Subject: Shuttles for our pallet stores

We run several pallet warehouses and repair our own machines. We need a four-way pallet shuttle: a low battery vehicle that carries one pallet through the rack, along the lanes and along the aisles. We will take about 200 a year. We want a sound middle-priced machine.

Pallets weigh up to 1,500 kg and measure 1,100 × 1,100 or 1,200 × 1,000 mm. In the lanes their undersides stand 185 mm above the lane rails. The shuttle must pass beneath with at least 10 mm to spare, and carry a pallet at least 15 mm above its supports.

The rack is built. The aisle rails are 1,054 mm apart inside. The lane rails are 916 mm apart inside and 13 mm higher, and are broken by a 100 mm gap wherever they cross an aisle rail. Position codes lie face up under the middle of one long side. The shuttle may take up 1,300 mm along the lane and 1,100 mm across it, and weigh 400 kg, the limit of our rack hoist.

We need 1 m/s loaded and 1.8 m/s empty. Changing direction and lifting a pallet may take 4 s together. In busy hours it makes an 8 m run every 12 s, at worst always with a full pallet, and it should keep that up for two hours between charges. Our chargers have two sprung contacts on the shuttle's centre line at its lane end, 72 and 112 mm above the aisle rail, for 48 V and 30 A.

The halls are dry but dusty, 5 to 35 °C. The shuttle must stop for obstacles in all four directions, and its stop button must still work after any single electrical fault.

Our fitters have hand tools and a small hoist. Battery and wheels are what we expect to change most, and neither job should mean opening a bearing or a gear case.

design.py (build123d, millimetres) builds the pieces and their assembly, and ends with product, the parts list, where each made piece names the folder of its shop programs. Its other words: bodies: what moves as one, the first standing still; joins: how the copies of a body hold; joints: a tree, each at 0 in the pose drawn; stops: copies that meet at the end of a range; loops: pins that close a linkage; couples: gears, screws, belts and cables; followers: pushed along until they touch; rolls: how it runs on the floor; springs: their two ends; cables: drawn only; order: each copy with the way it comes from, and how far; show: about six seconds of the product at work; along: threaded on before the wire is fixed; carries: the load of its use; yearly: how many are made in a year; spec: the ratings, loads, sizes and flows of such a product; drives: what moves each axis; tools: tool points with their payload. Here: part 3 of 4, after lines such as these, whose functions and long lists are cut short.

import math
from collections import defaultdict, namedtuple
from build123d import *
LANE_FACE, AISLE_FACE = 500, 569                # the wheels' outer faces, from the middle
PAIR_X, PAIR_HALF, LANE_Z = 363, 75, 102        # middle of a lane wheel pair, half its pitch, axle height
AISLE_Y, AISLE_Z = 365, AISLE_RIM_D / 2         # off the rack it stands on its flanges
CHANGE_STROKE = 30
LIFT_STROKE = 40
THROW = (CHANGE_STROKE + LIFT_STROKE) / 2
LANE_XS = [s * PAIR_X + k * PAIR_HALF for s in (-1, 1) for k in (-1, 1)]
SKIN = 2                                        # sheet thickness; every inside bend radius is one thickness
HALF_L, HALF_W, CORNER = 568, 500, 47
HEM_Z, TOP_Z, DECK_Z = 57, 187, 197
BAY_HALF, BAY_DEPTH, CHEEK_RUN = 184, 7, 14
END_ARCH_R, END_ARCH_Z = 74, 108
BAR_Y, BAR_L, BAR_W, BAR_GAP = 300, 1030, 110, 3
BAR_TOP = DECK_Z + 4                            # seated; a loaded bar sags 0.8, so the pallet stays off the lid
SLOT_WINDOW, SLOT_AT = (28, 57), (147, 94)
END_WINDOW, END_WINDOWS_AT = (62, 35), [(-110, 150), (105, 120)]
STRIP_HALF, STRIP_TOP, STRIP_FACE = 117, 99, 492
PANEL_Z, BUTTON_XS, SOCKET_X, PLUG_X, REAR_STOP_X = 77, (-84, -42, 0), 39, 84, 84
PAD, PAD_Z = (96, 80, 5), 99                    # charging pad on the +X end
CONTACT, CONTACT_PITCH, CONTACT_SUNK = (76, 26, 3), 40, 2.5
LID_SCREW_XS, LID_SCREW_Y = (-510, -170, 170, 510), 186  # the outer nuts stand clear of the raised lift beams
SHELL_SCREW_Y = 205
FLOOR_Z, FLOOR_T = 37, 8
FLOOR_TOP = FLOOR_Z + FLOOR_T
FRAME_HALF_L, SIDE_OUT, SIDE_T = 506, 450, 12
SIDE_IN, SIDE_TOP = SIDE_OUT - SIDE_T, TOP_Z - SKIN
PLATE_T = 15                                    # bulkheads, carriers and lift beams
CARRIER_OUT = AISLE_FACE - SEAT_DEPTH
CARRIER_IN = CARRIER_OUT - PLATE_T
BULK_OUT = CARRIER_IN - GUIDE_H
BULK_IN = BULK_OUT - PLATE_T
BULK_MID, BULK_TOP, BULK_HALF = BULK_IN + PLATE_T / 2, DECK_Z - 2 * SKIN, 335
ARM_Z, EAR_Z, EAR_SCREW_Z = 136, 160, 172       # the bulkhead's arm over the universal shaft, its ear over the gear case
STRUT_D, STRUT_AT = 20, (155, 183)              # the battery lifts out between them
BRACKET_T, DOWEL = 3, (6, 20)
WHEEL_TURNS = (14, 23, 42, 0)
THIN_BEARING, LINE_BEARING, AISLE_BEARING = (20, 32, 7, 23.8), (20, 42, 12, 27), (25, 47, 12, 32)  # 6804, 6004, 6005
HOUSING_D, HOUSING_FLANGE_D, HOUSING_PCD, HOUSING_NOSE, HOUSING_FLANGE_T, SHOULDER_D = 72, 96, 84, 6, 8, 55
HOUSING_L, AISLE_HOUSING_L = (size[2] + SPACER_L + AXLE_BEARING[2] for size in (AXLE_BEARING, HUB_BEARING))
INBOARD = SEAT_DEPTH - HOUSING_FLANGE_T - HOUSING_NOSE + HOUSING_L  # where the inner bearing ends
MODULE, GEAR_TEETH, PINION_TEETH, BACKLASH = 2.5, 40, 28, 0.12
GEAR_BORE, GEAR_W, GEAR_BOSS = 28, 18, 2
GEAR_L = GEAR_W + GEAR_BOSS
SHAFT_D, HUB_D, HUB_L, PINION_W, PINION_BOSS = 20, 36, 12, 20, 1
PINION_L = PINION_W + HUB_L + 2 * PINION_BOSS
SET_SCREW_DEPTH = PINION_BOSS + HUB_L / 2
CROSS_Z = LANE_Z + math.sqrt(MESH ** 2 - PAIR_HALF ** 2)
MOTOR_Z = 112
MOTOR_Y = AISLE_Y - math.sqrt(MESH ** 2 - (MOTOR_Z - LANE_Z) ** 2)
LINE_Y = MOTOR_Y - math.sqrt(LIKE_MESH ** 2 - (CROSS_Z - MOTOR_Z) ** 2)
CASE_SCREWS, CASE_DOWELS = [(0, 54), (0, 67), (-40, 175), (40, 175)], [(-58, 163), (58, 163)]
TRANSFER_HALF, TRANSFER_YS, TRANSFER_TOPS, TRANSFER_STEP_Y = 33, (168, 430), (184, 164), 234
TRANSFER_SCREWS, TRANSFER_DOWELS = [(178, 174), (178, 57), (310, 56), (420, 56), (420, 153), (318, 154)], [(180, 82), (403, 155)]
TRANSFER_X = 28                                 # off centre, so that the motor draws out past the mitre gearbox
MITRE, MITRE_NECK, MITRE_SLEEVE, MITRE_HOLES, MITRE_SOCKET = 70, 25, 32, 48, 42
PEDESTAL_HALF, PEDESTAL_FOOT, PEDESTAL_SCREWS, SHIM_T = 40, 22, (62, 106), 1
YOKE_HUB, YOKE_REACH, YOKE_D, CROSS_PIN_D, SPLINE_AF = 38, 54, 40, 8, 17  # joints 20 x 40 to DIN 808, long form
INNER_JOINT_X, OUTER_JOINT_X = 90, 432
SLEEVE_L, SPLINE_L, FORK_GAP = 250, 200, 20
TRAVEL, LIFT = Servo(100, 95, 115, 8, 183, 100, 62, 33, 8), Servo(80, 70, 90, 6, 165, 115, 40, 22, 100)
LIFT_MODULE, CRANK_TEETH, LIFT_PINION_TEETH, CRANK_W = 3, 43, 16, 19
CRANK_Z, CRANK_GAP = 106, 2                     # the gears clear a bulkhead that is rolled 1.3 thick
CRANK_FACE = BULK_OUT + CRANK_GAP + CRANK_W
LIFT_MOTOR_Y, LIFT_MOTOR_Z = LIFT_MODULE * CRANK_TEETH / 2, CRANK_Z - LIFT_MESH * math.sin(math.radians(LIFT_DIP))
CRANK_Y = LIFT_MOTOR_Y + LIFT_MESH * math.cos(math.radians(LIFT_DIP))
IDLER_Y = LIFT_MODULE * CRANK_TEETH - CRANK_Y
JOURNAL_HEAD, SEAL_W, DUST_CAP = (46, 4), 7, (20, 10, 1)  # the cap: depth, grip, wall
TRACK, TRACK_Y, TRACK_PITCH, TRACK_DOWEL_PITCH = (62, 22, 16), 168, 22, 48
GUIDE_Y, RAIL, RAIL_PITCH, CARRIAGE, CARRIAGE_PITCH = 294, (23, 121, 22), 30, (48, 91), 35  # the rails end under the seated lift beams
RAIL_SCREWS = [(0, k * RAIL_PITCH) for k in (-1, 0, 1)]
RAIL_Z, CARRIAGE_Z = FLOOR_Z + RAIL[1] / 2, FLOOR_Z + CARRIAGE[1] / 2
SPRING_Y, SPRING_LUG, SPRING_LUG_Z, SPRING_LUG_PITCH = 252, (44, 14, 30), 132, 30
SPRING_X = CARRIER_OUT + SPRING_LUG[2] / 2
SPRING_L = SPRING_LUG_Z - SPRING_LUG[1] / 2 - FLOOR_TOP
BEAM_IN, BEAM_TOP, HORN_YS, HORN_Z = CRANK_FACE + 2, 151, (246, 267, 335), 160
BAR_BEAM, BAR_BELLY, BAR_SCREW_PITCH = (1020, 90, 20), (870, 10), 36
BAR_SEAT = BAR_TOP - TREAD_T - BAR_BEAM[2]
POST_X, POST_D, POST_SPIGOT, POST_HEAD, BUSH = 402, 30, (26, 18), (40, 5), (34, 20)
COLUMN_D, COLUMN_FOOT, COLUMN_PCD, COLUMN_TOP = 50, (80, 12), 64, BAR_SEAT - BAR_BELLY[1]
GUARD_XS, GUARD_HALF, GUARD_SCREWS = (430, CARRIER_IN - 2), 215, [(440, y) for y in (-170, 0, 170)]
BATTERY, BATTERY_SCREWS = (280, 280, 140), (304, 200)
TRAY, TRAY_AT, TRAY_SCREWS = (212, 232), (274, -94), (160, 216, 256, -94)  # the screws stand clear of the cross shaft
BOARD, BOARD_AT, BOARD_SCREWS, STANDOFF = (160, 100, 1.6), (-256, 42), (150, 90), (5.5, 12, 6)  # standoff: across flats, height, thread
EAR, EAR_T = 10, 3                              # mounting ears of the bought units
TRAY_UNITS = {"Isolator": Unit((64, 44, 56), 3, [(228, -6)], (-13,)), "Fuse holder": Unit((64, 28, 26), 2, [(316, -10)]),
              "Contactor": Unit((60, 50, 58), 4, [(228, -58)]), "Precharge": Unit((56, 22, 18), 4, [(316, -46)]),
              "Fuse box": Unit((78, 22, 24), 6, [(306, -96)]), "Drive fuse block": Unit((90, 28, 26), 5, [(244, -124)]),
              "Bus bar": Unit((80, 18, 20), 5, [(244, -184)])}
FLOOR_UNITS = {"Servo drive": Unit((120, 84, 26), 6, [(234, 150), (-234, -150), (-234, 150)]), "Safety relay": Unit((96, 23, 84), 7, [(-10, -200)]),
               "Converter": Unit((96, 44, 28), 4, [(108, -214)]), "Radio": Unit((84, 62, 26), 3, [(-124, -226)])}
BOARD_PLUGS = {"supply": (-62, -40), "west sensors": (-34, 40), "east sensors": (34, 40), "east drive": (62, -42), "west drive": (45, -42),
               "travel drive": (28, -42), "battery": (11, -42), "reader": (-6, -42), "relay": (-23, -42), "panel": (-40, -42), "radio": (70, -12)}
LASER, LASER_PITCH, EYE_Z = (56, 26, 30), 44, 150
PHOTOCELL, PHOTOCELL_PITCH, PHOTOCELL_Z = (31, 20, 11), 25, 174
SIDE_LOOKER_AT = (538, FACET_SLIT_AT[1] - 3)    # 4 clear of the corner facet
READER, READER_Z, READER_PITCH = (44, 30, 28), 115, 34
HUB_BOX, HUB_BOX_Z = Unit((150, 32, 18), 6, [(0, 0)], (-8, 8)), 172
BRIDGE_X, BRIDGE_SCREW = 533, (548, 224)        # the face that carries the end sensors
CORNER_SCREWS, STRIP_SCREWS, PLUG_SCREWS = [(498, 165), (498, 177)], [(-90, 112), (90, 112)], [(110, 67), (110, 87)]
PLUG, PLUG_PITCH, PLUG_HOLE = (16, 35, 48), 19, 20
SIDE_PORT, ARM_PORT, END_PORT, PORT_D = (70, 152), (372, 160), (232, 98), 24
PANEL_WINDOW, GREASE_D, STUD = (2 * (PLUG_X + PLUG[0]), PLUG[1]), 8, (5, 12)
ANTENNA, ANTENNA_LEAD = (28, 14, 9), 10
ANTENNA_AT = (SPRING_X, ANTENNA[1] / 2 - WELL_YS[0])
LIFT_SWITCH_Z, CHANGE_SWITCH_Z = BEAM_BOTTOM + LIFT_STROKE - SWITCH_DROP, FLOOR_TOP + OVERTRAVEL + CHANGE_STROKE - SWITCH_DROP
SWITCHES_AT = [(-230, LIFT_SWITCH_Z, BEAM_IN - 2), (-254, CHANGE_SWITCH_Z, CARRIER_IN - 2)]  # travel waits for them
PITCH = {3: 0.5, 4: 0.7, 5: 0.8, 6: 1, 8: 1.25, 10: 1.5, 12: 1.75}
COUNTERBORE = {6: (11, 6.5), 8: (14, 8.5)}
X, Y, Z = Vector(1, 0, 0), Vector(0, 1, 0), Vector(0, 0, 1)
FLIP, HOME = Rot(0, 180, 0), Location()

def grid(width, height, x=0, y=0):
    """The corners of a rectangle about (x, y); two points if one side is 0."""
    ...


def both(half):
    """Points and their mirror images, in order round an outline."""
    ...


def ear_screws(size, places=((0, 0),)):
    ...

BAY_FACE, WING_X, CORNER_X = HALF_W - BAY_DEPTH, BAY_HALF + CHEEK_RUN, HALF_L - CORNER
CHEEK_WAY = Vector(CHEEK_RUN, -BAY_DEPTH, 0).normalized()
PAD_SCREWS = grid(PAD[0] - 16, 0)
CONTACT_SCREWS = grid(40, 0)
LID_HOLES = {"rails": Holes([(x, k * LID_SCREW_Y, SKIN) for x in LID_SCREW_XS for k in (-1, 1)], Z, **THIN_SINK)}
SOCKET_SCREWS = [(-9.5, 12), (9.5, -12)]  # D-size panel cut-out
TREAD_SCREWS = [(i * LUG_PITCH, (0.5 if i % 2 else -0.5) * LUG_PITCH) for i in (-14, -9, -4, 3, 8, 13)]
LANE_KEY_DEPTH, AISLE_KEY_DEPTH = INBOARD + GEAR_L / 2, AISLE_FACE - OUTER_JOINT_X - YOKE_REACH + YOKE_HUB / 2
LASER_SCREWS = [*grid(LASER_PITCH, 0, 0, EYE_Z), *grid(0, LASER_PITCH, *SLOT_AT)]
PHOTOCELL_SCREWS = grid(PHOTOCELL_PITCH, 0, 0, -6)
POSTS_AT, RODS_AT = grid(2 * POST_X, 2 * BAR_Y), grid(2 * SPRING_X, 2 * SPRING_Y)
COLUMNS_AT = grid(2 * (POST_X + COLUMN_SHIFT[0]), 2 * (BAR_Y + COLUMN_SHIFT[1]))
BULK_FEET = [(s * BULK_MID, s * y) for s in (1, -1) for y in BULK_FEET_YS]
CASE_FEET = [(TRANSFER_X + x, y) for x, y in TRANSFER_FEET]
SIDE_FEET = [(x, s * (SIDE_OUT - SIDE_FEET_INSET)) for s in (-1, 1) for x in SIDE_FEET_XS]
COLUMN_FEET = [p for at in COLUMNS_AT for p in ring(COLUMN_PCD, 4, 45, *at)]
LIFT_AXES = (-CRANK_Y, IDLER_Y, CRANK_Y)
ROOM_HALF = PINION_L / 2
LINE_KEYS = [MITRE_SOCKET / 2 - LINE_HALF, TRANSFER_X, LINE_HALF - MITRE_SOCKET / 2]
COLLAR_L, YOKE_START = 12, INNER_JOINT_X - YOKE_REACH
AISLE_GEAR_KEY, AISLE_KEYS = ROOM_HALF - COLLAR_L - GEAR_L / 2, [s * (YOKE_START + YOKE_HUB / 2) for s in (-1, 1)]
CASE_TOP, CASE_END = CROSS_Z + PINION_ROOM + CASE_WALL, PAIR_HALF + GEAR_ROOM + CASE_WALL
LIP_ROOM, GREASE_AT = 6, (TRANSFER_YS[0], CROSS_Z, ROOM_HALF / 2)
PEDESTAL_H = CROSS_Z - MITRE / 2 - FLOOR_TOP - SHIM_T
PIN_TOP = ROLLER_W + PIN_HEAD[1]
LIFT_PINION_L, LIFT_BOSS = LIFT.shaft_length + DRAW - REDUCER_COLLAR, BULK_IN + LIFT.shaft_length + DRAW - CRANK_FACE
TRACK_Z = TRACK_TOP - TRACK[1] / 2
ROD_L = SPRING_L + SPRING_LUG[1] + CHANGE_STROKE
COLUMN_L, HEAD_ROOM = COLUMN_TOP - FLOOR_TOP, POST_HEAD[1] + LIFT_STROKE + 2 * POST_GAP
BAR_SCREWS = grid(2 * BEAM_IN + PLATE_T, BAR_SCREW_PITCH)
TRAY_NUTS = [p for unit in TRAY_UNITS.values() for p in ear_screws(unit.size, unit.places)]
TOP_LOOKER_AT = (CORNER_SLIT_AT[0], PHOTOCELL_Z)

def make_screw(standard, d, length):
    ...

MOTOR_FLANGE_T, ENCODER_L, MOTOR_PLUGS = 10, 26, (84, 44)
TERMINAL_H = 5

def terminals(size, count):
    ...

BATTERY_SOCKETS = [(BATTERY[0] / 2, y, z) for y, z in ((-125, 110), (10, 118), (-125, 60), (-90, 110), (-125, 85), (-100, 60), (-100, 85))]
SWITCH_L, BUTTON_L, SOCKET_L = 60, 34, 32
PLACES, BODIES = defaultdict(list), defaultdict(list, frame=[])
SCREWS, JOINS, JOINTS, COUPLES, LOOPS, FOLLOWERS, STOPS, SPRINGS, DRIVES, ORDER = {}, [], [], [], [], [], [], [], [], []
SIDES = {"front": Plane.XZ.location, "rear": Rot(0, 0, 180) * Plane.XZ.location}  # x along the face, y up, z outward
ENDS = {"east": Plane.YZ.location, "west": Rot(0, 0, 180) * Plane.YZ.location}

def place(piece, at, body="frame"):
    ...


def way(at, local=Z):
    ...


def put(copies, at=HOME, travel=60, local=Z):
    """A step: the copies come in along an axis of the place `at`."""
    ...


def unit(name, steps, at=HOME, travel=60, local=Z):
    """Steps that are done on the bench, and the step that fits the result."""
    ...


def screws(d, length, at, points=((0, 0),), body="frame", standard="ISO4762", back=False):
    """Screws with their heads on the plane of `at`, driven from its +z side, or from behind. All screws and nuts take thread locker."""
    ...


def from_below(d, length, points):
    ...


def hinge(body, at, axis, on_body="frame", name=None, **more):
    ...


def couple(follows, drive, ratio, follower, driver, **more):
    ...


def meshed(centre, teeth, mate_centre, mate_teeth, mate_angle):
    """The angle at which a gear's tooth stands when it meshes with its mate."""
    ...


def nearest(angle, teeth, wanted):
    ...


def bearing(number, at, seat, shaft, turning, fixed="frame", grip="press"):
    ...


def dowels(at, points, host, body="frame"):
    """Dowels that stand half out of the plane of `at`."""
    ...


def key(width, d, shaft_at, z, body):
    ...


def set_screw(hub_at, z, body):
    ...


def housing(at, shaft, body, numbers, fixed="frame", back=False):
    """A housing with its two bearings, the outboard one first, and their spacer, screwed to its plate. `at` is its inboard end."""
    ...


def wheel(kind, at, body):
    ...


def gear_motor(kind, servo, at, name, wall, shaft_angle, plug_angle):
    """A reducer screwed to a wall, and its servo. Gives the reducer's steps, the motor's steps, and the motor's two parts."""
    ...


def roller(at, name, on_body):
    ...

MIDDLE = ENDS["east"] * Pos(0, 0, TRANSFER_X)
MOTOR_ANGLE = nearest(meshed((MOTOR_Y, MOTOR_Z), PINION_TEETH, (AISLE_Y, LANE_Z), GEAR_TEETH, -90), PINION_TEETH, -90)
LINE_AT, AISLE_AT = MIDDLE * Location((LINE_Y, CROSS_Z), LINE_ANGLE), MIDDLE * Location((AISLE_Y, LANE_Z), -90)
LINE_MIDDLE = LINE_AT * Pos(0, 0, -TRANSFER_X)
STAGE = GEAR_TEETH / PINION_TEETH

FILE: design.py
def lay_transfer_case():
    case, lid = place("Transfer case", MIDDLE), place("Transfer lid", MIDDLE)
    line, aisle = place("Line shaft", LINE_MIDDLE, "line shaft"), place("Aisle shaft", AISLE_AT, "aisle shaft")
    pinion_at = MIDDLE * Pos(MOTOR_Y, MOTOR_Z, ROOM_HALF) * Rot(0, 0, MOTOR_ANGLE)
    pinion, line_pinion = place("Pinion", pinion_at, "travel pinion"), place("Pinion", LINE_AT * Pos(0, 0, ROOM_HALF), "line shaft")
    gear = place("Wheel gear", AISLE_AT * Pos(0, 0, ROOM_HALF - COLLAR_L), "aisle shaft")
    plug, output = place("Grease plug", MIDDLE * Plane(GREASE_AT, z_dir=-X).location), "Travel reducer output-1"
    JOINS.extend([[gear, aisle, "press"], [plug, lid, "press"], [line_pinion, line, "glue"], [pinion, output, "glue"]])
    hinge("line shaft", LINE_AT, X)
    hinge("aisle shaft", AISLE_AT, X, name="travel")
    couple("travel pinion", "travel", -STAGE, pinion, gear)
    couple("line shaft", "travel pinion", -1, line_pinion, pinion)
    reducer, motor, parts = gear_motor("Travel", TRAVEL, MIDDLE * Pos(MOTOR_Y, MOTOR_Z, -TRANSFER_HALF), "travel", TRANSFER_HALF - ROOM_HALF, MOTOR_ANGLE, 180)
    # 4.8 N m through 8 x 40/28 at 92%; the drive limits the peak to the reducer's 80 N m. 2 m/s, empty, is 3,160 rpm.
    DRIVES.append({"joint": "travel", "by": parts, "rated": 50, "peak": 110, "speed": 1660, "brake": True})

    def bearings(half, z, side):
        return [put(bearing(6004, LINE_AT * Pos(0, 0, z), half, line, "line shaft", grip="glue"), MIDDLE, 40, side),
                put(bearing(6005, AISLE_AT * Pos(0, 0, z), half, aisle, "aisle shaft"), MIDDLE, 40, side)]

    bench = [put(case), *bearings(case, -ROOM_HALF - LINE_BEARING[2], Z), dowels(MIDDLE, TRANSFER_DOWELS, case), *reducer, put(pinion, MIDDLE),
             set_screw(pinion_at, -SET_SCREW_DEPTH, "travel pinion"),
             *unit("aisle shaft with gear", [put(aisle), put(key(8, GEAR_BORE, AISLE_AT, AISLE_GEAR_KEY, "aisle shaft"), AISLE_AT, 20, X),
                                             put(gear, MIDDLE, 80, -Z)], MIDDLE, 90),
             *unit("line shaft with pinion", [put(line), put(key(6, SHAFT_D, LINE_MIDDLE, LINE_KEYS[1], "line shaft"), LINE_AT, 20, X), put(line_pinion, MIDDLE, 370),
                                              set_screw(LINE_AT, ROOM_HALF - SET_SCREW_DEPTH, "line shaft")], MIDDLE, 440),
             *unit("transfer lid", [put(lid), *bearings(lid, ROOM_HALF, -Z), put(plug, MIDDLE, 20, -X),
                                    put(bearing(6004, pinion_at, lid, output, "travel pinion", grip="glue"), MIDDLE, 40, -Z)], MIDDLE, 350),
             screws(6, 40, MIDDLE * Pos(0, 0, TRANSFER_HALF - COUNTERBORE[6][1]), TRANSFER_SCREWS), *motor,
             put([key(6, SHAFT_D, LINE_MIDDLE, z, "line shaft") for z in LINE_KEYS[::2]], LINE_AT, 110, X),
             put([key(6, SHAFT_D, AISLE_AT, z, "aisle shaft") for z in AISLE_KEYS], AISLE_AT, 70, X)]
    ORDER.extend([*unit("transfer case", bench, travel=160), from_below(8, 20, CASE_FEET)])


# ---- mitre gearboxes and cross shafts
def lay_cross_shaft(end, s):
    body, box_at = f"{end} cross shaft", Plane((s * PAIR_X, LINE_Y, CROSS_Z), X * -s, Y * s).location
    shaft_at, foot = Plane((s * PAIR_X, 0, CROSS_Z), -Z, Y).location, Location((s * PAIR_X, LINE_Y, FLOOR_TOP), 90)
    # the west gearbox is the east one turned round: its bevel wheel lies toward -Y, and both cross shafts turn the same way
    output = place("Mitre output", shaft_at * Pos(0, 0, LINE_Y) * Rot(90 - 90 * s, 0, 0), body)
    sleeve = place("Mitre input", LINE_MIDDLE * Pos(0, 0, s * PAIR_X) * Rot(90 + 90 * s, 0, 0), "line shaft")
    hinge(body, shaft_at, Y)
    couple(body, "line shaft", 1, output, sleeve, unit=True)
    box = [put([place("Mitre case", box_at), output, sleeve]), put(place("Pedestal shim", foot * Pos(0, 0, PEDESTAL_H)), travel=20, local=-Z),
           put(place("Pedestal", foot), travel=20, local=-Z), screws(6, 12, foot * Pos(0, 0, PEDESTAL_H - BRACKET_T), grid(MITRE_HOLES, MITRE_HOLES), back=True)]
    shaft = [put(place("Cross shaft", shaft_at, body)), put(key(6, SHAFT_D, shaft_at, LINE_Y, body), shaft_at, 20, X)]
    ORDER.extend([*unit(f"{end} mitre gearbox", box, ENDS[end], 270), screws(6, 10, foot * Pos(0, 0, BRACKET_T), grid(*PEDESTAL_SCREWS)),
                  *unit(body + " with key", shaft, shaft_at, 900)])


# ---- lift module: bulkhead, three gears, pinion, gear motor, rails, switches
ROLLERS = {}


def lay_lift_module(end):
    face, joint = ENDS[end], f"lift {end}"
    inside, centre = face * Pos(0, 0, BULK_IN), (LIFT_MOTOR_Y, LIFT_MOTOR_Z)
    bulkhead, idler_angle = place("Bulkhead", inside), meshed((IDLER_Y, 0), CRANK_TEETH, (-CRANK_Y, 0), CRANK_TEETH, -90)
    pinion_angle = meshed(centre, LIFT_PINION_TEETH, (IDLER_Y, CRANK_Z), CRANK_TEETH, idler_angle)
    reducer, motor, parts = gear_motor("Lift", LIFT, inside * Pos(*centre), f"{end} lift", PLATE_T, pinion_angle, 90)
    bench, gears, ROLLERS[end] = [put(bulkhead), *reducer], [], []
    for y, role in zip(LIFT_AXES, ("far crank", "idler", "crank")):
        body, at = f"{end} {role}", face * Pos(y, CRANK_Z, CRANK_FACE) * Rot(0, 0, idler_angle if role == "idler" else -90)
        gear, journal = place("Crank gear", at, body), place("Crank journal", at, body)
        JOINS.append([gear, journal, "press"])
        hinge(body, at, way(face), **({"name": joint, "range": [0, 180]} if role == "crank" else {}))
        tail = inside * Pos(y, CRANK_Z, HOUSING_NOSE - HOUSING_L)
        bench += housing(tail, journal, body, ("NUP206", 6206 if role == "idler" else "NUP206"), back=True)
        # The overhung gears need open roller bearings. A seal keeps their grease in; behind, a cap set in sealant does, or the idler's sealed ball bearing.
        seal = place("Shaft seal", face * Pos(y, CRANK_Z, BULK_IN + HOUSING_NOSE + SEAL_W))
        JOINS.append([seal, bulkhead, "press"])
        bench += [put(seal, face, 30), *unit(body + " gear", [put(gear), put(journal, face, 90)], face, 90), put(place("Locknut", tail, body), face, 100, -Z)]
        if role != "idler":
            bench.append(put(cap := place("Dust cap", tail), face, 30, -Z))
            JOINS.append([cap, f"Bearing housing-{len(PLACES['Bearing housing'])}", "glue"])
        gears.append(gear)
        if role != "idler":
            pin_at = at * Pos(THROW, 0)
            bench += [put(pair := roller(pin_at, body + " roller", body), face, 30), put(place("Crank pin", pin_at, body), face, 40),
                      screws(6, 35, pin_at * Pos(0, 0, PIN_TOP), body=body, standard="ISO10642")]
            ROLLERS[end].append(pair[1])
    at, body = face * Pos(*centre, CRANK_FACE + LIFT_BOSS) * Rot(0, 0, pinion_angle), f"{end} lift pinion"
    pinion = place("Lift pinion", at, body)
    couple(body, joint, -CRANK_TEETH / LIFT_PINION_TEETH, pinion, gears[2])
    couple(f"{end} idler", body, -LIFT_PINION_TEETH / CRANK_TEETH, gears[1], pinion)
    couple(f"{end} far crank", f"{end} idler", -1, gears[0], gears[1])
    # The reducer sets the rating: 120 N m, 192 at peak, through 43/16. The pallet takes 275 N m, a loaded wheel change 305 at most.
    DRIVES.append({"joint": joint, "by": parts, "rated": 315, "peak": 500, "speed": 67, "brake": True})
    bench += [put(pinion, face), put(place("Shaft washer", at, body), face, 20), screws(6, 12, at * Pos(0, 0, 1.5), body=body)]
    for y in (-GUIDE_Y, GUIDE_Y):
        bench += [put([place("Guide rail", face * Pos(y, RAIL_Z, BULK_OUT)), place("Guide carriage", face * Pos(y, CARRIAGE_Z, BULK_OUT), f"{end} carrier")], face),
                  screws(6, 25, inside * Pos(y, RAIL_Z), RAIL_SCREWS, back=True)]
    bushes = [place("Cable bush", inside * Pos(*p) * FLIP) for p in both([ARM_PORT])]
    conduits = [place("Conduit", face * Pos(*p, CARRIER_OUT + 2)) for p in both([END_PORT])]
    JOINS.extend([[bush, bulkhead, "press"] for bush in bushes] + [[conduit, bulkhead, "glue"] for conduit in conduits])
    box_at = inside * Pos(0, HUB_BOX_Z) * FLIP
    bench += [put(bushes, face, 30, -Z), put(conduits, face, 80), put([place("Proximity switch", face * Pos(*p)) for p in SWITCHES_AT], face, 70, -Z),
              put([place("Switch nut", face * Pos(y, z, BULK_OUT)) for y, z, _ in SWITCHES_AT], face),
              put([place("Switch nut", inside * Pos(y, z) * FLIP) for y, z, _ in SWITCHES_AT], face, local=-Z),
              put(place("Sensor box", box_at), box_at), screws(4, 12, box_at * Pos(0, 0, EAR_T), ear_screws(HUB_BOX.size)), *saddles(bulkhead)]
    ORDER.extend([*unit(f"{end} lift module", bench, face, 400), from_below(8, 20, [p for p in BULK_FEET if p[0] * way(face)[0] > 0]), *motor])


# ---- side plates with the lane axles, closing the gear cases
LANE_WHEELS = []

def lay_side(side):
    face = SIDES[side]
    inside, outside = face * Pos(0, 0, SIDE_IN), face * Pos(0, 0, SIDE_OUT)
    plate = place("Side plate", inside)
    bench = [put(plate)]
    for pair in (-PAIR_X, PAIR_X):
        hub = inside * Location((pair, CROSS_Z), -90)
        shaft = f"{'east' if hub.position.X > 0 else 'west'} cross shaft"
        cross = f"Cross shaft-{1 if hub.position.X > 0 else 2}"
        case, pinion = place("Gear case", inside * Pos(pair, 0)), place("Pinion", hub, shaft)
        seat = hub * Pos(0, 0, -PINION_L - THIN_BEARING[2])
        ORDER.extend([*unit(f"{side} {shaft} case", [put(case), put(bearing(6804, seat, case, cross, shaft, grip="glue"), face),
                                                     dowels(inside * Pos(pair, 0), CASE_DOWELS, case)], face, 80),
                      {"put": [key(6, SHAFT_D, hub, -ROOM_HALF, shaft)], "path": [[0, 0, -8], [60 * v for v in way(face)]]},
                      put(pinion, face), {**set_screw(hub, -SET_SCREW_DEPTH, shaft), "travel": 45},
                      put(plug := place("Grease plug", inside * Plane((pair, CASE_TOP, -SET_SCREW_DEPTH), z_dir=Y).location), travel=20)])
        JOINS.extend([[plug, case, "press"], [pinion, cross, "glue"]])
        bench.append(put(bearing(6804, hub, plate, cross, shaft, grip="glue"), face, 60, -Z))
        for x in (pair - PAIR_HALF, pair + PAIR_HALF):
            body = f"lane wheel {len(LANE_WHEELS) + 1}"
            joint, mesh = body if LANE_WHEELS else "lane travel", meshed((x, LANE_Z), GEAR_TEETH, (pair, CROSS_Z), PINION_TEETH, -90)
            at = face * Pos(x, LANE_Z, LANE_FACE) * Rot(0, 0, nearest(mesh, GEAR_TEETH, WHEEL_TURNS[LANE_XS.index(x)]))
            axle, gear = place("Lane axle", at, body), place("Wheel gear", at * Pos(0, 0, -INBOARD), body)
            hinge(body, at, Y, name=joint)
            couple(joint, shaft, -1 / STAGE, gear, pinion)
            bench += [*housing(face * Pos(x, LANE_Z, LANE_FACE - INBOARD), axle, body, (6206, 6206)), put(axle, face, 100),
                      {"put": [key(8, GEAR_BORE, at, -LANE_KEY_DEPTH, body)], "path": [[8 * v for v in way(at, X)], [-40 * v for v in way(face)]]},
                      put(gear, face, 40, -Z), put(place("Locknut", at * Pos(0, 0, -INBOARD - GEAR_L), body), face, 20, -Z)]
            LANE_WHEELS.append((at, body))
    bush = place("Cable bush", inside * Pos(*SIDE_PORT) * FLIP)
    JOINS.append([bush, plate, "press"])
    cell_at = outside * Pos(0, PHOTOCELL_Z, PHOTOCELL[2] / 2)
    bench += [put(bush, face, 50, -Z), put([place("Distance laser", outside * Pos(0, EYE_Z)), place("Obstacle laser", outside * Location(SLOT_AT, 90))], face),
              screws(4, 20, inside, LASER_SCREWS, back=True), put(place("Photocell", cell_at), face),
              screws(3, 20, cell_at * Pos(0, 0, PHOTOCELL[2] / 2), PHOTOCELL_SCREWS), *saddles(plate)]
    bench.append(put(liner := place("Window liner", inside * Pos(0, PANEL_Z)), face))
    JOINS.append([liner, plate, "glue"])
    if side == "front":
        reader_at = inside * Pos(0, READER_Z) * FLIP
        bench += [put(place("Code reader", reader_at), reader_at), screws(4, 35, reader_at * Pos(0, 0, READER[2]), grid(READER_PITCH, 0))]
    ORDER.extend([*unit(f"{side} side", bench, face, 80), screws(6, 25, outside, [(s * PAIR_X + x, z) for s in (-1, 1) for x, z in CASE_SCREWS]),
                  screws(10, 30, outside, both([(BULK_MID, EAR_SCREW_Z)]), standard="ISO10642"),
                  from_below(6, 16, [p for p in SIDE_FEET if p[1] * way(face)[1] > 0])])


# ---- universal shaft and wheel carrier
AISLE_WHEELS = []


def lay_universal_shaft(end, s):
    inner, outer = Vector(TRANSFER_X + s * INNER_JOINT_X, AISLE_Y, LANE_Z), Vector(s * OUTER_JOINT_X, AISLE_Y, AISLE_Z)
    run, wheel_body = (outer - inner).normalized(), f"{end} rear aisle wheel"
    first, sleeve, spline, second = (f"{end} {part}" for part in ("inner cross", "sleeve", "spline", "outer cross"))
    near, far, hubs = Plane(inner, Y, run).location, Plane(outer, Y, -run).location, (Plane(inner, -Z, X * -s).location, Plane(outer, -Z, X * s).location)
    hinge(first, near, Y, "aisle shaft")
    hinge(sleeve, near, way(near, Y), first)
    JOINTS.append({"name": spline, "type": "slide", "on": sleeve, "moves": spline, "at": list(inner + run * (SLEEVE_L - 30)), "axis": list(run), "range": [-2, 2]})
    hinge(second, far, way(far, Y), spline)
    LOOPS.extend({"between": [second, wheel_body], "at": list(outer + Y * y), "axis": list(Y)} for y in (-14, 14))  # the outer yoke's two trunnions
    parts = [place("Cardan yoke", hubs[0], "aisle shaft"), place("Cardan cross", near, first), place("Cardan sleeve", near, sleeve),
             place("Cardan spline", far, spline), place("Cardan cross", far, second), place("Cardan yoke", hubs[1], wheel_body)]
    ORDER.extend([put(parts, ENDS[end], 540), set_screw(hubs[0], YOKE_REACH - YOKE_HUB / 2, "aisle shaft")])
    return set_screw(hubs[1], YOKE_REACH - YOKE_HUB / 2, wheel_body)


def lay_carrier(end, s):
    face, body, joint = ENDS[end], f"{end} carrier", f"wheel change {end}"
    outside, yoke_screw = face * Pos(0, 0, CARRIER_OUT), lay_universal_shaft(end, s)
    JOINTS.append({"name": joint, "type": "slide", "on": "frame", "moves": body, "at": [s * (BULK_OUT + 14), s * GUIDE_Y, CARRIAGE_Z], "axis": list(Z),
                   "range": [0, CHANGE_STROKE]})
    tracks = [place("Track", face * Pos(y, TRACK_Z, CARRIER_IN), body) for y in (-TRACK_Y, TRACK_Y)]
    FOLLOWERS.append({"joint": joint, "between": [tracks[1], ROLLERS[end][1]], "toward": 1})  # its other track bears on the far roller alike
    bench = [put(place("Carrier", face * Pos(0, 0, CARRIER_IN), body)), put(tracks, face, 20, -Z),
             *(dowels(face * Pos(y, TRACK_Z, CARRIER_IN), grid(TRACK_DOWEL_PITCH, 0), track, body) for y, track in zip((-TRACK_Y, TRACK_Y), tracks)),
             screws(10, 30, outside, both(grid(TRACK_PITCH, 0, TRACK_Y, TRACK_Z)), body)]
    for y, where in ((-s * AISLE_Y, "front"), (s * AISLE_Y, "rear")):
        turning, at = f"{end} {where} aisle wheel", face * Pos(y, AISLE_Z, AISLE_FACE) * Rot(0, 0, -90)
        axle = place("Aisle axle", at, turning)
        hinge(turning, at, X, body, "aisle travel" if (end, where) == ("east", "rear") else None)
        bench += [*housing(face * Pos(y, AISLE_Z, AISLE_FACE - INBOARD), axle, turning, (22206, 6206), body), put(axle, face, 120),
                  put(place("Locknut", at * Pos(0, 0, -INBOARD), turning), face, 40, -Z)]
        if where == "rear":
            bench.append(put(key(6, SHAFT_D, at, -AISLE_KEY_DEPTH, turning), at, 50, X))
        AISLE_WHEELS.append((at, turning))
    ORDER.extend([*unit(body + " with axles", bench, face, 110), yoke_screw,
                  screws(6, 16, outside * Pos(0, 0, -COUNTERBORE[6][1]), both(grid(CARRIAGE_PITCH, CARRIAGE_PITCH, GUIDE_Y, CARRIAGE_Z)), body)])
    for y in (-SPRING_Y, SPRING_Y):
        foot = (s * SPRING_X, s * y, FLOOR_TOP)
        spring, lug, rod = place("Return spring", Pos(*foot)), place("Spring lug", outside * Pos(y, SPRING_LUG_Z), body), place("Spring rod", Pos(*foot))
        SPRINGS.append({"copy": spring, "from": ["frame", foot], "to": [body, [*foot[:2], FLOOR_TOP + SPRING_L]]})
        ORDER.extend([put(rod, travel=160), from_below(8, 20, [foot[:2]]), put(spring, travel=160), put(lug),  # the lug presses the spring down its rod
                      screws(6, 40, outside * Pos(y, SPRING_LUG_Z, SPRING_LUG[2]), grid(SPRING_LUG_PITCH, 0), body),
                      put(washer := place("End washer", Pos(*foot) * Pos(0, 0, ROD_L)), travel=20), screws(8, 16, Pos(*foot) * Pos(0, 0, ROD_L + 2))])
    STOPS.append({"joint": joint, "at": CHANGE_STROKE, "between": [lug, washer]})
    under = Location((0, 0, FLOOR_Z), 90 - 90 * s)
    ORDER.extend([put(place("Gear guard", under), travel=20, local=-Z), screws(4, 8, under * Pos(0, 0, -SKIN), GUARD_SCREWS, standard="ISO10642", back=True)])


# ---- lift frame: two beams, two bars, four posts
def lay_columns():
    for k, (p, post) in enumerate(zip(COLUMNS_AT, POSTS_AT)):
        column, bushes = place("Guide column", Pos(*p, FLOOR_TOP)), [place("Guide bush", Pos(*p, z)) for z in (COLUMN_TOP, FLOOR_TOP + HEAD_ROOM + BUSH[1])]
        JOINS.extend([bush, column, "press"] for bush in bushes)
        ORDER.extend(unit(f"column {k + 1}", [put(column), put(bushes[0]), put(bushes[1], travel=80, local=-Z),
                                              put(place("Guide post", Pos(*post, COLUMN_TOP), "lift frame"), travel=150, local=-Z)], travel=160))
    ORDER.append(from_below(8, 20, COLUMN_FEET))


def lay_lift_frame():
    """The bars are screwed to the beams in a jig that holds the posts' four sockets to 0.1."""
    body = "lift frame"
    beams, top = [place("Lift beam", face * Pos(0, 0, BEAM_IN), body) for face in ENDS.values()], BAR_SEAT + BAR_BEAM[2]
    bench = [put(beams), put([place("Bar beam", Pos(0, y, BAR_SEAT), body) for y in (-BAR_Y, BAR_Y)]),
             *(screws(8, 25, Pos(0, y, top - COUNTERBORE[8][1]), BAR_SCREWS, body) for y in (-BAR_Y, BAR_Y))]
    ORDER.extend([*unit("lift frame with bars", bench, travel=120), screws(10, 30, Pos(0, 0, top), POSTS_AT, body, "ISO10642")])
    for y in (-BAR_Y, BAR_Y):
        ORDER.extend([put(place("Tread plate", Pos(0, y, top), body), travel=20), screws(4, 12, Pos(0, y, BAR_TOP), TREAD_SCREWS, body, "ISO10642")])
    JOINTS.append({"name": "pallet lift", "type": "slide", "on": "frame", "moves": body, "at": [POST_X, BAR_Y, COLUMN_TOP - BUSH[1] / 2], "axis": list(Z),
                   "range": [0, LIFT_STROKE]})
    # The frame lies on all four rollers. The controller runs both lifts in step and stops both if one lags; neither ever runs alone
    FOLLOWERS.extend({"joint": "pallet lift", "between": [beam, ROLLERS[end][1]], "toward": -1} for beam, end in zip(beams, ENDS))


# ---- electrics
SADDLES = {  # place, across the cable, off the face. Between them the cables are tied to each other; the ties are not drawn
    "Floor plate-1": [((-264, -280, FLOOR_TOP), Y, Z), ((-160, -280, FLOOR_TOP), Y, Z), ((120, -280, FLOOR_TOP), Y, Z), ((264, -280, FLOOR_TOP), Y, Z),
        ((-264, -360, FLOOR_TOP), Y, Z), ((-160, -360, FLOOR_TOP), Y, Z), ((120, -360, FLOOR_TOP), Y, Z), ((264, -360, FLOOR_TOP), Y, Z),
        ((-4, -280, FLOOR_TOP), Y, Z), ((-324, -320, FLOOR_TOP), X, Z), ((-60, -320, FLOOR_TOP), X, Z), ((324, -320, FLOOR_TOP), X, Z),
        ((324, -244, FLOOR_TOP), X, Z), ((404, -140, FLOOR_TOP), X, Z), ((-112, -164, FLOOR_TOP), Y, Z), ((0, -164, FLOOR_TOP), Y, Z),
        ((112, -164, FLOOR_TOP), Y, Z), ((-112, 160, FLOOR_TOP), Y, Z), ((-32, 160, FLOOR_TOP), Y, Z), ((112, 160, FLOOR_TOP), Y, Z),
        ((-324, 296, FLOOR_TOP), X, Z), ((-324, -136, FLOOR_TOP), X, Z), ((-324, -208, FLOOR_TOP), X, Z), ((-396, 64, FLOOR_TOP), X, Z),
        ((-324, 132, FLOOR_TOP), X, Z), ((404, -60, FLOOR_TOP), X, Z), ((404, -228, FLOOR_TOP), X, Z),
        ((-84, 208, FLOOR_TOP), X, Z), ((-84, 352, FLOOR_TOP), X, Z)],
    "Bulkhead-1": [((BULK_IN, -324, 142), Z, -X), ((BULK_IN, -264, 142), Z, -X), ((BULK_IN, -204, 162), Z, -X), ((BULK_IN, 204, 162), Z, -X),
        ((BULK_IN, -112, 162), Z, -X), ((BULK_IN, 112, 162), Z, -X)],
    "Bulkhead-2": [((-BULK_IN, 324, 142), Z, X), ((-BULK_IN, 264, 142), Z, X), ((-BULK_IN, -204, 162), Z, X), ((-BULK_IN, 204, 162), Z, X),
        ((-BULK_IN, -112, 162), Z, X), ((-BULK_IN, 112, 162), Z, X)],
    "Side plate-1": [((120, -SIDE_IN, 150), Z, Y), ((200, -SIDE_IN, 150), Z, Y)],
    "Side plate-2": [((-120, SIDE_IN, 150), Z, -Y), ((-200, SIDE_IN, 150), Z, -Y)],
    "Sensor bridge-1": [((BRIDGE_X, -108, 78), Z, X)],
}


def saddles(host):
    """The steps that stick a piece's cable saddles on."""
    steps = [put(place("Cable saddle", Plane(*spot).location), travel=20, local=spot[2]) for spot in SADDLES.get(host, ())]
    JOINS.extend([*step["put"], host, "glue"] for step in steps)
    return steps


def fix_units(units, z, screw_length):
    return [step for name, (size, _, places, _) in units.items() for step in (
        put([place(name, Pos(*p, z)) for p in places], travel=160), screws(4, screw_length, Pos(0, 0, z + EAR_T), ear_screws(size, places)))]


def lay_electrics():
    top, board_at = FLOOR_TOP + SKIN, Pos(*BOARD_AT, FLOOR_TOP + STANDOFF[1])
    tray, nuts = place("Electrical tray", Pos(0, 0, FLOOR_TOP)), [place("Clinch nut", Pos(*p, FLOOR_TOP) * FLIP) for p in TRAY_NUTS]
    JOINS.extend([nut, tray, "press"] for nut in nuts)  # self-clinching: the sheet flows into their undercuts
    ORDER.extend([*unit("electrical tray", [put(tray), put(nuts, travel=20, local=-Z), *fix_units(TRAY_UNITS, top, 8)])[:1],
                  {"put": ["@electrical tray"], "path": [[0, 0, 10], [-36, 0, 0], [0, 0, 160]]}, screws(4, 8, Pos(0, 0, top), grid(*TRAY_SCREWS)),
                  *fix_units(FLOOR_UNITS, FLOOR_TOP, 10), put([place("Standoff", Pos(*p, FLOOR_TOP)) for p in grid(*BOARD_SCREWS, *BOARD_AT)], travel=20),
                  put(place("Controller board", board_at), travel=160), screws(3, 8, board_at * Pos(0, 0, BOARD[2]), grid(*BOARD_SCREWS))])


def lay_struts():
    ORDER.append(put([place("Strut", ENDS["east"] * Pos(*p)) for p in both([STRUT_AT])], travel=40))
    ORDER.extend(screws(8, 25, face * Pos(0, 0, BULK_OUT), both([STRUT_AT])) for face in ENDS.values())


def lay_outer_sensors():
    for end, s in (("east", 1), ("west", -1)):
        at = ENDS[end] * Pos(0, 0, BRIDGE_X)
        spots = [(s * y, z) for y, z in END_WINDOWS_AT]
        bench = [put(bridge := place("Sensor bridge", at)), *saddles(bridge), put([place("Obstacle laser", at * Location(p, 0 if p[0] > 0 else 180)) for p in spots], at),
                 screws(4, 10, at * Pos(0, 0, -SKIN), [q for p in spots for q in grid(LASER_PITCH, 0, *p)], back=True)]
        ORDER.extend([*unit(f"{end} sensors", bench, at), screws(4, 8, Pos(s * BRIDGE_SCREW[0], 0, FLOOR_TOP + SKIN), grid(0, 2 * BRIDGE_SCREW[1]))])
    for side, face in SIDES.items():
        for s in (-1, 1):
            at, stand = face * Pos(0, 0, SIDE_OUT + BRACKET_T / 2) * (HOME if s > 0 else FLIP), (BRACKET_T + PHOTOCELL[2]) / 2
            bench = [put(place("Corner bracket", at))]
            for cell in (at * Pos(*TOP_LOOKER_AT, -s * stand) * FLIP, at * Pos(*SIDE_LOOKER_AT, s * stand) * Rot(0, 0, -90)):
                bench += [put(place("Photocell", cell), cell, 20, Z * s), screws(3, 14, cell * Pos(0, 0, s * PHOTOCELL[2] / 2), PHOTOCELL_SCREWS, back=s < 0)]
            ORDER.extend([*unit(f"{side} {'right' if s > 0 else 'left'} corner", bench, face),
                          screws(4, 12, face * Pos(0, 0, SIDE_OUT + BRACKET_T), [(s * x, z) for x, z in CORNER_SCREWS])])


def strip_steps(name, face, buttons):
    """The steps that build a strip with its end walls and its buttons, each given by its x and name."""
    strip = place(name, face)
    walls = [place("Strip wall", face * Plane((s * (STRIP_HALF - SKIN / 2), HEM_Z, -SKIN), Z, -X).location) for s in (-1, 1)]
    JOINS.extend([wall, strip, "weld"] for wall in walls)
    bench = [put(strip), put(walls, local=-Z)]
    for x, button in buttons:
        at = face * Pos(x, PANEL_Z)
        bench += [put([place(button, at), place(button + " cap", at)], face, 50), put(place("Button nut", at * Pos(0, 0, -SKIN) * FLIP), face, 50, -Z)]
    return bench


def lay_controls():
    outside, face = SIDES["front"] * Pos(0, 0, SIDE_OUT), SIDES["front"] * Pos(0, 0, STRIP_FACE)
    plug_at = outside * Pos(PLUG_X, PANEL_Z)
    plug = [put(place("Plug bracket", plug_at * Pos(PLUG[0] / 2, 0))), put(place("Charging plug", plug_at), plug_at, 20, -X),
            screws(3, 20, plug_at * Plane((-PLUG[0] / 2, 0, PLUG_HOLE), Y, -X).location, grid(PLUG_PITCH, 0))]
    bench = strip_steps("Control strip", face, zip(BUTTON_XS, ("Key switch", "Start button", "Stop button")))
    bench += [put(place("Network socket", face * Pos(SOCKET_X, PANEL_Z)), face, 50), put(place("Socket plate", face * Pos(SOCKET_X, PANEL_Z, -SKIN)), face, 50, -Z),
              screws(3, 8, face * Pos(SOCKET_X, PANEL_Z, 2), SOCKET_SCREWS)]
    ORDER.extend([*unit("charging plug", plug, face), screws(4, 12, outside * Pos(0, 0, BRACKET_T), PLUG_SCREWS),
                  *unit("control strip", bench, face), screws(4, 12, outside * Pos(0, 0, SKIN), STRIP_SCREWS)])
    rear = SIDES["rear"]
    rear_bench = strip_steps("Rear strip", rear * Pos(0, 0, STRIP_FACE), [(REAR_STOP_X, "Stop button")])
    ORDER.extend([*unit("rear strip", rear_bench, rear), screws(4, 12, rear * Pos(0, 0, SIDE_OUT + SKIN), STRIP_SCREWS)])


# ---- the shell is TIG welded from sheets whose cut edges are brushed round, dressed and coated as one, and lowered over the frame
def lay_shell():
    turns = (HOME, Rot(0, 0, 180))
    sides, ends = [place("Side cover", turn) for turn in turns], [place("Charging end cover", HOME), place("End cover", HOME)]
    rails = [place("Deck rail", turn) for turn in turns]
    nuts = [[place("Clinch nut", turn * Pos(x, LID_SCREW_Y, BULK_TOP) * FLIP) for x in LID_SCREW_XS] for turn in turns]
    JOINS.extend([[a, b, "weld"] for a in sides + rails for b in ends] + [[nut, rail, "press"] for rail, row in zip(rails, nuts) for nut in row])
    bench = [put(rails), put(nuts[0] + nuts[1], travel=15, local=-Z), put(ends[0], travel=150), put(ends[1], travel=150)]
    for turn, side, end in zip(turns, sides, ends):
        cheeks = [place("Cheek", turn * Plane((s * BAY_HALF, -BAY_FACE, 0), (s * CHEEK_WAY.X, CHEEK_WAY.Y, 0), (CHEEK_WAY.Y, -s * CHEEK_WAY.X, 0)).location
                        * Pos(0, 0, -s * SKIN / 2)) for s in (-1, 1)]
        walls = [place("Arch wall", turn * Pos(HALF_L - SKIN, s * (AISLE_Y - END_ARCH_R - SKIN / 2), HEM_Z) * Plane.XZ.location) for s in (-1, 1)]
        JOINS.extend([[cheek, side, "weld"] for cheek in cheeks] + [[wall, end, "weld"] for wall in walls])
        bench += [put(side, turn, 150, -Y), *(put(cheek, turn, 30, Vector(s * CHEEK_WAY.Y, -CHEEK_WAY.X, 0)) for s, cheek in zip((-1, 1), cheeks)),
                  put(walls, travel=140, local=-Z)]
    pad_at = ENDS["east"] * Pos(0, PAD_Z, HALF_L)
    pad, pad_nuts = [put(place("Charging pad", pad_at))], [place("Clinch nut", pad_at * Pos(*p, -SKIN) * FLIP) for p in PAD_SCREWS]
    JOINS.extend([nut, ends[0], "press"] for nut in pad_nuts)
    bench.insert(3, put(pad_nuts, pad_at, 10, -Z))
    for pole, (_, z) in zip(("minus", "plus"), grid(0, CONTACT_PITCH)):
        at = pad_at * Pos(0, z, PAD[2] - CONTACT_SUNK)
        contact, studs = place("Charging contact", at), [place("Contact stud", at * Pos(*p, CONTACT[2])) for p in CONTACT_SCREWS]
        JOINS.extend([stud, contact, "press"] for stud in studs)
        pad += [*unit(pole + " contact", [put(contact), put(studs, pad_at, 20)], pad_at, 20),
                put([place("Nut M5", pad_at * Pos(x, z) * FLIP) for x, _ in CONTACT_SCREWS], pad_at, 15, -Z)]
    antenna = place("Antenna", Pos(*ANTENNA_AT, TOP_Z))
    JOINS.append([antenna, ends[0], "glue"])
    ORDER.extend([*unit("shell", bench, travel=160), screws(4, 12, Pos(0, 0, DECK_Z - SKIN), grid(2 * BULK_MID, 2 * SHELL_SCREW_Y), standard="ISO10642"),
                  *unit("charging pad", pad, pad_at, 20), screws(4, 10, pad_at * Pos(0, 0, PAD[2]), PAD_SCREWS, standard="ISO10642"), put(antenna, travel=20),
                  put(place("Battery", Pos(0, 0, FLOOR_TOP)), travel=160), screws(8, 12, Pos(0, 0, FLOOR_TOP + 4), grid(*BATTERY_SCREWS)),
                  put(place("Deck lid", Pos(0, 0, DECK_Z - SKIN)), travel=20),
                  screws(4, 8, Pos(0, 0, DECK_Z), [p[:2] for p in LID_HOLES["rails"].points], standard="ISO10642")])


def lay_shuttle():
    ORDER.extend([put(floor := place("Floor plate", Pos(0, 0, FLOOR_Z))), *saddles(floor)])
    lay_transfer_case()
    lay_columns()
    for end, s in (("east", 1), ("west", -1)):
        lay_cross_shaft(end, s)
        lay_lift_module(end)
    for side in SIDES:
        lay_side(side)
    for end, s in (("east", 1), ("west", -1)):
        lay_carrier(end, s)
    lay_electrics()
    lay_struts()
    lay_lift_frame()
    lay_outer_sensors()
    lay_controls()
    for kind, wheels in (("Lane", LANE_WHEELS), ("Aisle", AISLE_WHEELS)):
        ORDER.extend(step for at, body in wheels for step in wheel(kind, at, body))
    lay_shell()


lay_shuttle()


def copies(name, shape=None):
    shape = make_screw(*SCREWS[name]) if shape is None else shape
    return [at * shape for at in PLACES[name]]


def threads(*groups):
    return [{"male": False, "d": h.tap, "pitch": PITCH[h.tap], "from": p, "to": list(Vector(p) - h.out * h.tap_depth)} for h in groups for p in h.points]


def thread(male, d, pitch, start, end):
    return [{"male": male, "d": d, "pitch": pitch, "from": [0, 0, start], "to": [0, 0, end]}]


def made(name, material, finish, **more):
    return {name: {"folder": name.lower().replace(" ", "_"), "material": material, "finish": finish, **more}}


def bought(name, what, finish, grams, **more):
    return {name: {"bought": what, "finish": finish, "grams": grams, **more}}


# ================================================================ harness
def on_top(unit):
    return [((x, y, unit.size[2] + TERMINAL_H), Z) for x, _ in terminals(unit.size, unit.terminals) for y in unit.rows]


# every piece's terminals: place, and the way its lead leaves
UNITS = {**TRAY_UNITS, **FLOOR_UNITS, "Sensor box": HUB_BOX}
LEADS = {**{name: on_top(unit) for name, unit in UNITS.items()}, "Battery": [((x + TERMINAL_H, y, z), X) for x, y, z in BATTERY_SOCKETS],
         "Controller board": {name + pin: ((x + dx, y, BOARD[2]), Z) for name, (x, y) in BOARD_PLUGS.items() for pin, dx in (("", 0), (" 1", -2), (" 2", 2))},
         **{f"{kind} motor stator": [((servo.flange / 2 + 12, 0, z - servo.length), X) for z in MOTOR_PLUGS] for kind, servo in (("Travel", TRAVEL), ("Lift", LIFT))},
         **dict.fromkeys(("Distance laser", "Obstacle laser"), [((LASER[0] / 2 + TERMINAL_H, 0, LASER[2] / 2), X)]),
         "Start button": [((0, 0, -BUTTON_L), -Z)], "Stop button": [((x, 0, -BUTTON_L), -Z) for x in (0, 6)], "Key switch": [((x, 0, -BUTTON_L), -Z) for x in (-4, 4)],
         "Photocell": [((PHOTOCELL[0] / 2, -7, 0), X), ((PHOTOCELL[0] / 2 - 3, -PHOTOCELL[1] / 2, 0), -Y)],
         "Proximity switch": [((0, 0, -SWITCH_L), -Z)], "Network socket": [((0, 0, -SOCKET_L), -Z)], "Antenna": [((ANTENNA_LEAD, 0, 0), -Z)],
         "Code reader": [((0, READER[1] / 2, READER[2] / 2), Y)], "Charging plug": [((x, y, 0), -Z) for x, y in grid(0, PLUG_PITCH)],
         "Contact stud": [((0, 0, -STUD[1]), -Z)]}


def terminal(copy, which):
    piece, _, number = copy.rpartition("-")
    at, (point, out) = PLACES[piece][int(number) - 1], LEADS[piece][which]
    return (at * Pos(*point)).position, Vector(way(at, out))


def cable(d, start, end, *corners):
    """Straight runs from terminal to terminal, bent at the corners to just over three diameters' radius."""
    points = [terminal(*start)[0], *map(Vector, corners), terminal(*end)[0]]
    runs = [(b - a).normalized() for a, b in zip(points, points[1:])]
    through = [(points[0], runs[0])]
    for corner, before, after in zip(points[1:], runs, runs[1:]):
        setback = 3.2 * d * math.tan(math.radians(before.get_angle(after) / 2))
        through += [(corner - before * setback, before), (corner + after * setback, after)]
    through.append((points[-1], runs[-1]))
    return [["frame", [round(v, 2) for v in point], [round(v, 4) for v in run]] for point, run in through]


HARNESS = {
    (11, "orange plastic"): [  # travel motor: phases and brake
        [("Servo drive-3", 4), ("Travel motor stator-1", 0), (-204, 150, 112)]],
    (8, "red rubber"): [  # main plus
        [("Battery-1", 1), ("Fuse holder-1", 0), (184, 10, 163), (184, -68, 110), (300, -68, 110), (300, -10, 110)],
        [("Fuse holder-1", 1), ("Isolator-1", 2), (332, -10, 106), (249.3, -19, 152)],
        [("Isolator-1", 0), ("Contactor-1", 3), (206.7, -19, 128), (250.5, -58, 146)],
        [("Contactor-1", 0), ("Drive fuse block-1", 2), (205.5, -58, 158), (205.5, -176, 158), (244, -176, 106), (244, -124, 106)],
        [("Isolator-1", 1), ("Fuse box-1", 2), (228, -19, 148), (299.5, -96, 104)]],
    (8, "black rubber"): [  # main minus
        [("Battery-1", 0), ("Bus bar-1", 0), (162, -125, 155), (212, -184, 84)]],
    (8, "orange plastic"): [  # lift motors: phases and brake
        [("Servo drive-1", 4), ("Lift motor stator-1", 0), (264, 150, 136), (253, 64.5, 184)],
        [("Servo drive-2", 4), ("Lift motor stator-2", 0), (-204, -150, 128), (-253, -64.5, 184)]],
    (5, "red rubber"): [  # plus to the drives and from the charger
        [("Fuse box-1", 3), ("Battery-1", 3), (312.5, -96, 112), (154, -90, 155)],
        [("Drive fuse block-1", 4), ("Servo drive-1", 0), (280, -124, 142), (280, 150, 142), (184, 150, 142)],
        [("Drive fuse block-1", 0), ("Servo drive-2", 0), (208, -124, 98), (172, -124, 98), (172, -160, 54), (-164, -160, 54), (-164, -160, 94), (-216, -160, 94),
         (-216, -112, 94), (-284, -150, 94)],
        [("Drive fuse block-1", 1), ("Servo drive-3", 0), (226, -124, 110), (226, -284, 110), (226, -284, 50), (-320, -284, 50), (-320, -108, 50),
         (-284, -108, 134), (-284, 150, 134)],
        [("Charging plug-1", 1), ("Fuse box-1", 4), (84, -360, 86.5), (84, -360, 50), (325.5, -360, 50), (325.5, -256, 50), (325.5, -256, 94), (325.5, -96, 94)],
        [("Contact stud-4", 0), ("Fuse box-1", 5), (528, 20, 119), (528, 20, 158), (528, -148, 158), (561.5, -232, 94), (338.5, -232, 94), (338.5, -96, 94)]],
    (5, "black rubber"): [  # minus likewise
        [("Charging plug-1", 0), ("Battery-1", 4), (84, -428, 67.5), (164, -428, 130), (164, -125, 130)],
        [("Contact stud-1", 0), ("Battery-1", 6), (536, -20, 79), (536, -136, 79), (536, -228, 98), (436, -228, 98), (436, -192, 98), (436, -192, 170),
         (436, -148, 170), (164, -148, 170), (164, -100, 170), (164, -100, 130)],
        [("Bus bar-1", 4), ("Servo drive-1", 1), (276, -184, 146), (276, 116, 146), (204, 116, 110), (204, 150, 110)],
        [("Bus bar-1", 1), ("Servo drive-2", 1), (228, -184, 94), (-264, -184, 94), (-264, -150, 94)],
        [("Bus bar-1", 2), ("Servo drive-3", 1), (244, -184, 126), (192, -184, 126), (192, 164, 126), (192, 164, 90), (148, 164, 90), (148, 164, 54),
         (-156, 164, 54), (-156, 164, 94), (-156, 200, 94), (-264, 200, 94), (-264, 150, 94)]],
    (5, "green plastic"): [  # encoders, CAN and data
        [("Servo drive-1", 2), ("Lift motor stator-1", 1), (224, 150, 120), (213, 64.5, 168)],
        [("Servo drive-2", 2), ("Lift motor stator-2", 1), (-244, -150, 116), (-213, -64.5, 168)],
        [("Servo drive-3", 2), ("Travel motor stator-1", 1), (-244, 150, 112)],
        [("Controller board-1", "east drive"), ("Servo drive-1", 3), (-194, 0, 86), (-194, 156, 86), (-156, 156, 86), (-156, 156, 50), (156, 156, 50),
         (156, 196, 50), (244, 196, 94), (244, 150, 94)],
        [("Controller board-1", "west drive"), ("Servo drive-2", 3), (-211, 0, 138), (-224, -150, 184)],
        [("Controller board-1", "travel drive"), ("Servo drive-3", 3), (-228, 0, 82), (-224, 150, 96)],
        [("Controller board-1", "battery"), ("Battery-1", 2), (-245, 0, 122), (-168, -40, 122), (-168, -168, 122), (-168, -168, 54), (164, -168, 54),
         (164, -125, 105)],
        [("Code reader-1", 0), ("Controller board-1", "reader"), (0, -424, 150), (0, -364, 150), (0, -364, 50), (-328, -364, 50), (-328, -112, 50),
         (-328, -112, 134), (-328, -20, 134), (-328, -20, 86), (-262, 0, 86)],
        [("Controller board-1", "relay"), ("Safety relay-1", 0), (-279, 0, 166), (-279, -156, 166), (-51.1, -156, 166), (-51.1, -200, 166)],
        [("Controller board-1", "radio"), ("Radio-1", 0), (-186, 30, 130), (-186, -226, 130), (-152, -226, 130)],
        [("Network socket-1", 0), ("Radio-1", 1), (39, -226, 77), (39, -226, 110), (-124, -226, 110)]],
    (6, "grey plastic"): [  # sensor trunks
        [("Sensor box-1", 8), ("Controller board-1", "east sensors"), (400, -37.5, 164), (400, -37.5, 50), (400, -216, 50), (320, -216, 50), (320, -276, 50),
         (-180, -276, 50), (-180, -196, 130), (-180, 82, 130), (-222, 82, 86)],
        [("Sensor box-2", 8), ("Controller board-1", "west sensors"), (-416, 37.5, 164), (-290, 82, 180)]],
    (3, "yellow plastic"): [  # stop buttons, safe torque off, coils and the mirror contact
        [("Stop button-1", 0), ("Safety relay-1", 3), (0, -440, 77), (-32, -440, 77), (-32, -220, 77), (-10, -220, 146), (-10, -200, 146)],
        [("Stop button-2", 0), ("Stop button-1", 1), (-84, 400, 54), (-84, 184, 54), (-168, 184, 54), (-168, 184, 134), (-168, -148, 134),
         (10.5, -148, 158), (10.5, -240, 158), (10.5, -240, 77)],
        [("Safety relay-1", 1), ("Servo drive-3", 5), (-37.4, -200, 166), (-37.4, -152, 166), (-184, -152, 166), (-184, -152, 134), (-184, 150, 134)],
        [("Safety relay-1", 2), ("Servo drive-2", 5), (-23.7, -200, 150), (-184, -150, 84)],
        [("Safety relay-1", 4), ("Servo drive-1", 5), (3.7, -200, 166), (3.7, -148, 166), (284, -148, 166), (284, -148, 138), (284, 150, 138)],
        [("Safety relay-1", 5), ("Precharge-1", 1), (17.4, -200, 166), (17.4, -152, 166), (309, -152, 166), (309, -46, 166)],
        [("Precharge-1", 0), ("Contactor-1", 2), (295, -46, 82), (295, -88, 82), (235.5, -88, 122), (235.5, -58, 122)],
        [("Contactor-1", 1), ("Safety relay-1", 6), (220.5, -58, 142), (220.5, -156, 142), (220.5, -156, 166), (31.1, -156, 166), (31.1, -200, 166)]],
    (3, "grey plastic"): [  # sensors and buttons
        [("Key switch-1", 1), ("Battery-1", 5), (-80, -436, 77), (-60, -436, 54), (-60, -280, 54), (164, -280, 54), (164, -280, 105), (164, -100, 105)],
        [("Key switch-1", 0), ("Controller board-1", "panel 1"), (-88, -364, 77), (-88, -364, 54), (-332, -364, 54), (-332, -108, 54), (-332, -108, 130),
         (-332, 0, 130), (-298, 0, 130)],
        [("Start button-1", 0), ("Controller board-1", "panel 2"), (-42, -428, 77), (-64, -360, 54), (-324, -360, 54), (-324, -108, 54), (-324, -108, 134),
         (-294, 0, 134)],
        [("Photocell-7", 0), ("Sensor box-1", 0), (508, 444.5, 167), (508, 376, 167), (440, 376, 167), (440, 88, 167), (440, 88, 142), (416, 62.5, 142),
         (416, 62.5, 164)],
        [("Photocell-8", 1), ("Sensor box-1", 1), (512, 458.5, 134.5), (512, 432, 134.5), (468, 364, 158), (440, 364, 158), (440, 92, 158), (416, 92, 158),
         (416, 62.5, 180)],
        [("Obstacle laser-4", 0), ("Sensor box-1", 2), (548, 236, 120), (548, 236, 98), (444, 236, 98), (444, 236, 164), (444, 80, 164), (416, 80, 164),
         (416, 37.5, 164)],
        [("Obstacle laser-3", 0), ("Sensor box-1", 3), (548, -212, 150), (548, -232, 102), (412, -232, 102), (412, -212, 102), (412, -212, 54), (412, -48, 54),
         (412, -48, 130), (412, 37.5, 130), (412, 37.5, 180)],

        [("Proximity switch-1", 0), ("Sensor box-1", 4), (412, -230, LIFT_SWITCH_Z), (412, -120, LIFT_SWITCH_Z), (412, -104, 134), (412, 12.5, 134), (412, 12.5, 164)],
        [("Proximity switch-2", 0), ("Sensor box-1", 6), (408, -254, CHANGE_SWITCH_Z), (408, -246, 54), (408, -48, 54), (408, -48, 130), (408, -12.5, 164)],
        [("Distance laser-1", 0), ("Sensor box-1", 5), (76, -465, 150), (76, -428, 150), (228, -428, 150), (228, -364, 50), (332, -364, 50), (332, -256, 50),
         (408, -256, 50), (408, -24, 50), (408, -24, 82), (408, 12.5, 82), (408, 12.5, 180)],
        [("Photocell-1", 0), ("Sensor box-1", 7), (72, -455.5, 167), (72, -455.5, 146), (72, -432, 146), (224, -432, 146), (224, -356, 54), (332, -356, 54),
         (332, -256, 54), (404, -256, 54), (404, -48, 54), (404, -48, 180), (404, -12.5, 180)],
        [("Obstacle laser-1", 0), ("Sensor box-1", 9), (147, -465, 154), (76, -465, 154), (76, -428, 154), (248, -428, 154), (248, -388, 154), (248, -388, 114),
         (440, -388, 114), (440, -388, 134), (440, -220, 134), (440, -220, 158), (440, -80, 158), (416, -80, 180), (416, -37.5, 180)],
        [("Photocell-5", 0), ("Sensor box-1", 10), (508, -444.5, 167), (508, -368, 167), (444, -368, 167), (444, -368, 142), (444, -244, 142), (444, -244, 164),
         (444, -84, 164), (416, -84, 164), (416, -62.5, 164)],
        [("Photocell-6", 1), ("Sensor box-1", 11), (512, -458.5, 134.5), (512, -432, 134.5), (468, -376, 158), (444, -376, 158), (444, -376, 138), (444, -192, 138),
         (444, -192, 158), (444, -84, 158), (444, -62.5, 138), (416, -62.5, 138), (416, -62.5, 180)],
        [("Photocell-3", 0), ("Sensor box-2", 0), (-508, -444.5, 167), (-508, -376, 167), (-444, -376, 167), (-444, -84, 167), (-444, -84, 142), (-416, -62.5, 142),
         (-416, -62.5, 164)],
        [("Photocell-4", 1), ("Sensor box-2", 1), (-512, -458.5, 134.5), (-512, -432, 134.5), (-468, -368, 158), (-444, -368, 158), (-444, -88, 158),
         (-416, -88, 158), (-416, -62.5, 180)],
        [("Obstacle laser-5", 0), ("Sensor box-2", 2), (-548, -208, 150), (-548, -228, 102), (-440, -228, 102), (-440, -228, 164), (-440, -80, 164),
         (-416, -80, 164), (-416, -37.5, 164)],
        [("Obstacle laser-6", 0), ("Sensor box-2", 3), (-548, 236, 120), (-548, 236, 98), (-444, 236, 98), (-444, 216, 158), (-444, 80, 158), (-416, 80, 158),
         (-416, -37.5, 158), (-416, -37.5, 180)],
        [("Proximity switch-3", 0), ("Sensor box-2", 4), (-404, 230, LIFT_SWITCH_Z), (-404, 214, 134), (-404, -12.5, 134), (-404, -12.5, 164)],
        [("Proximity switch-4", 0), ("Sensor box-2", 6), (-420, 254, CHANGE_SWITCH_Z), (-400, 254, 130), (-400, 12.5, 130), (-400, 12.5, 164)],
        [("Distance laser-2", 0), ("Sensor box-2", 5), (-76, 465, 150), (-76, 432, 150), (-228, 432, 150), (-228, 412, 150), (-228, 412, 54), (-228, 340, 54),
         (-332, 340, 54), (-332, 96, 54), (-396, 96, 54), (-396, 16, 54), (-396, 16, 180), (-396, -12.5, 180)],
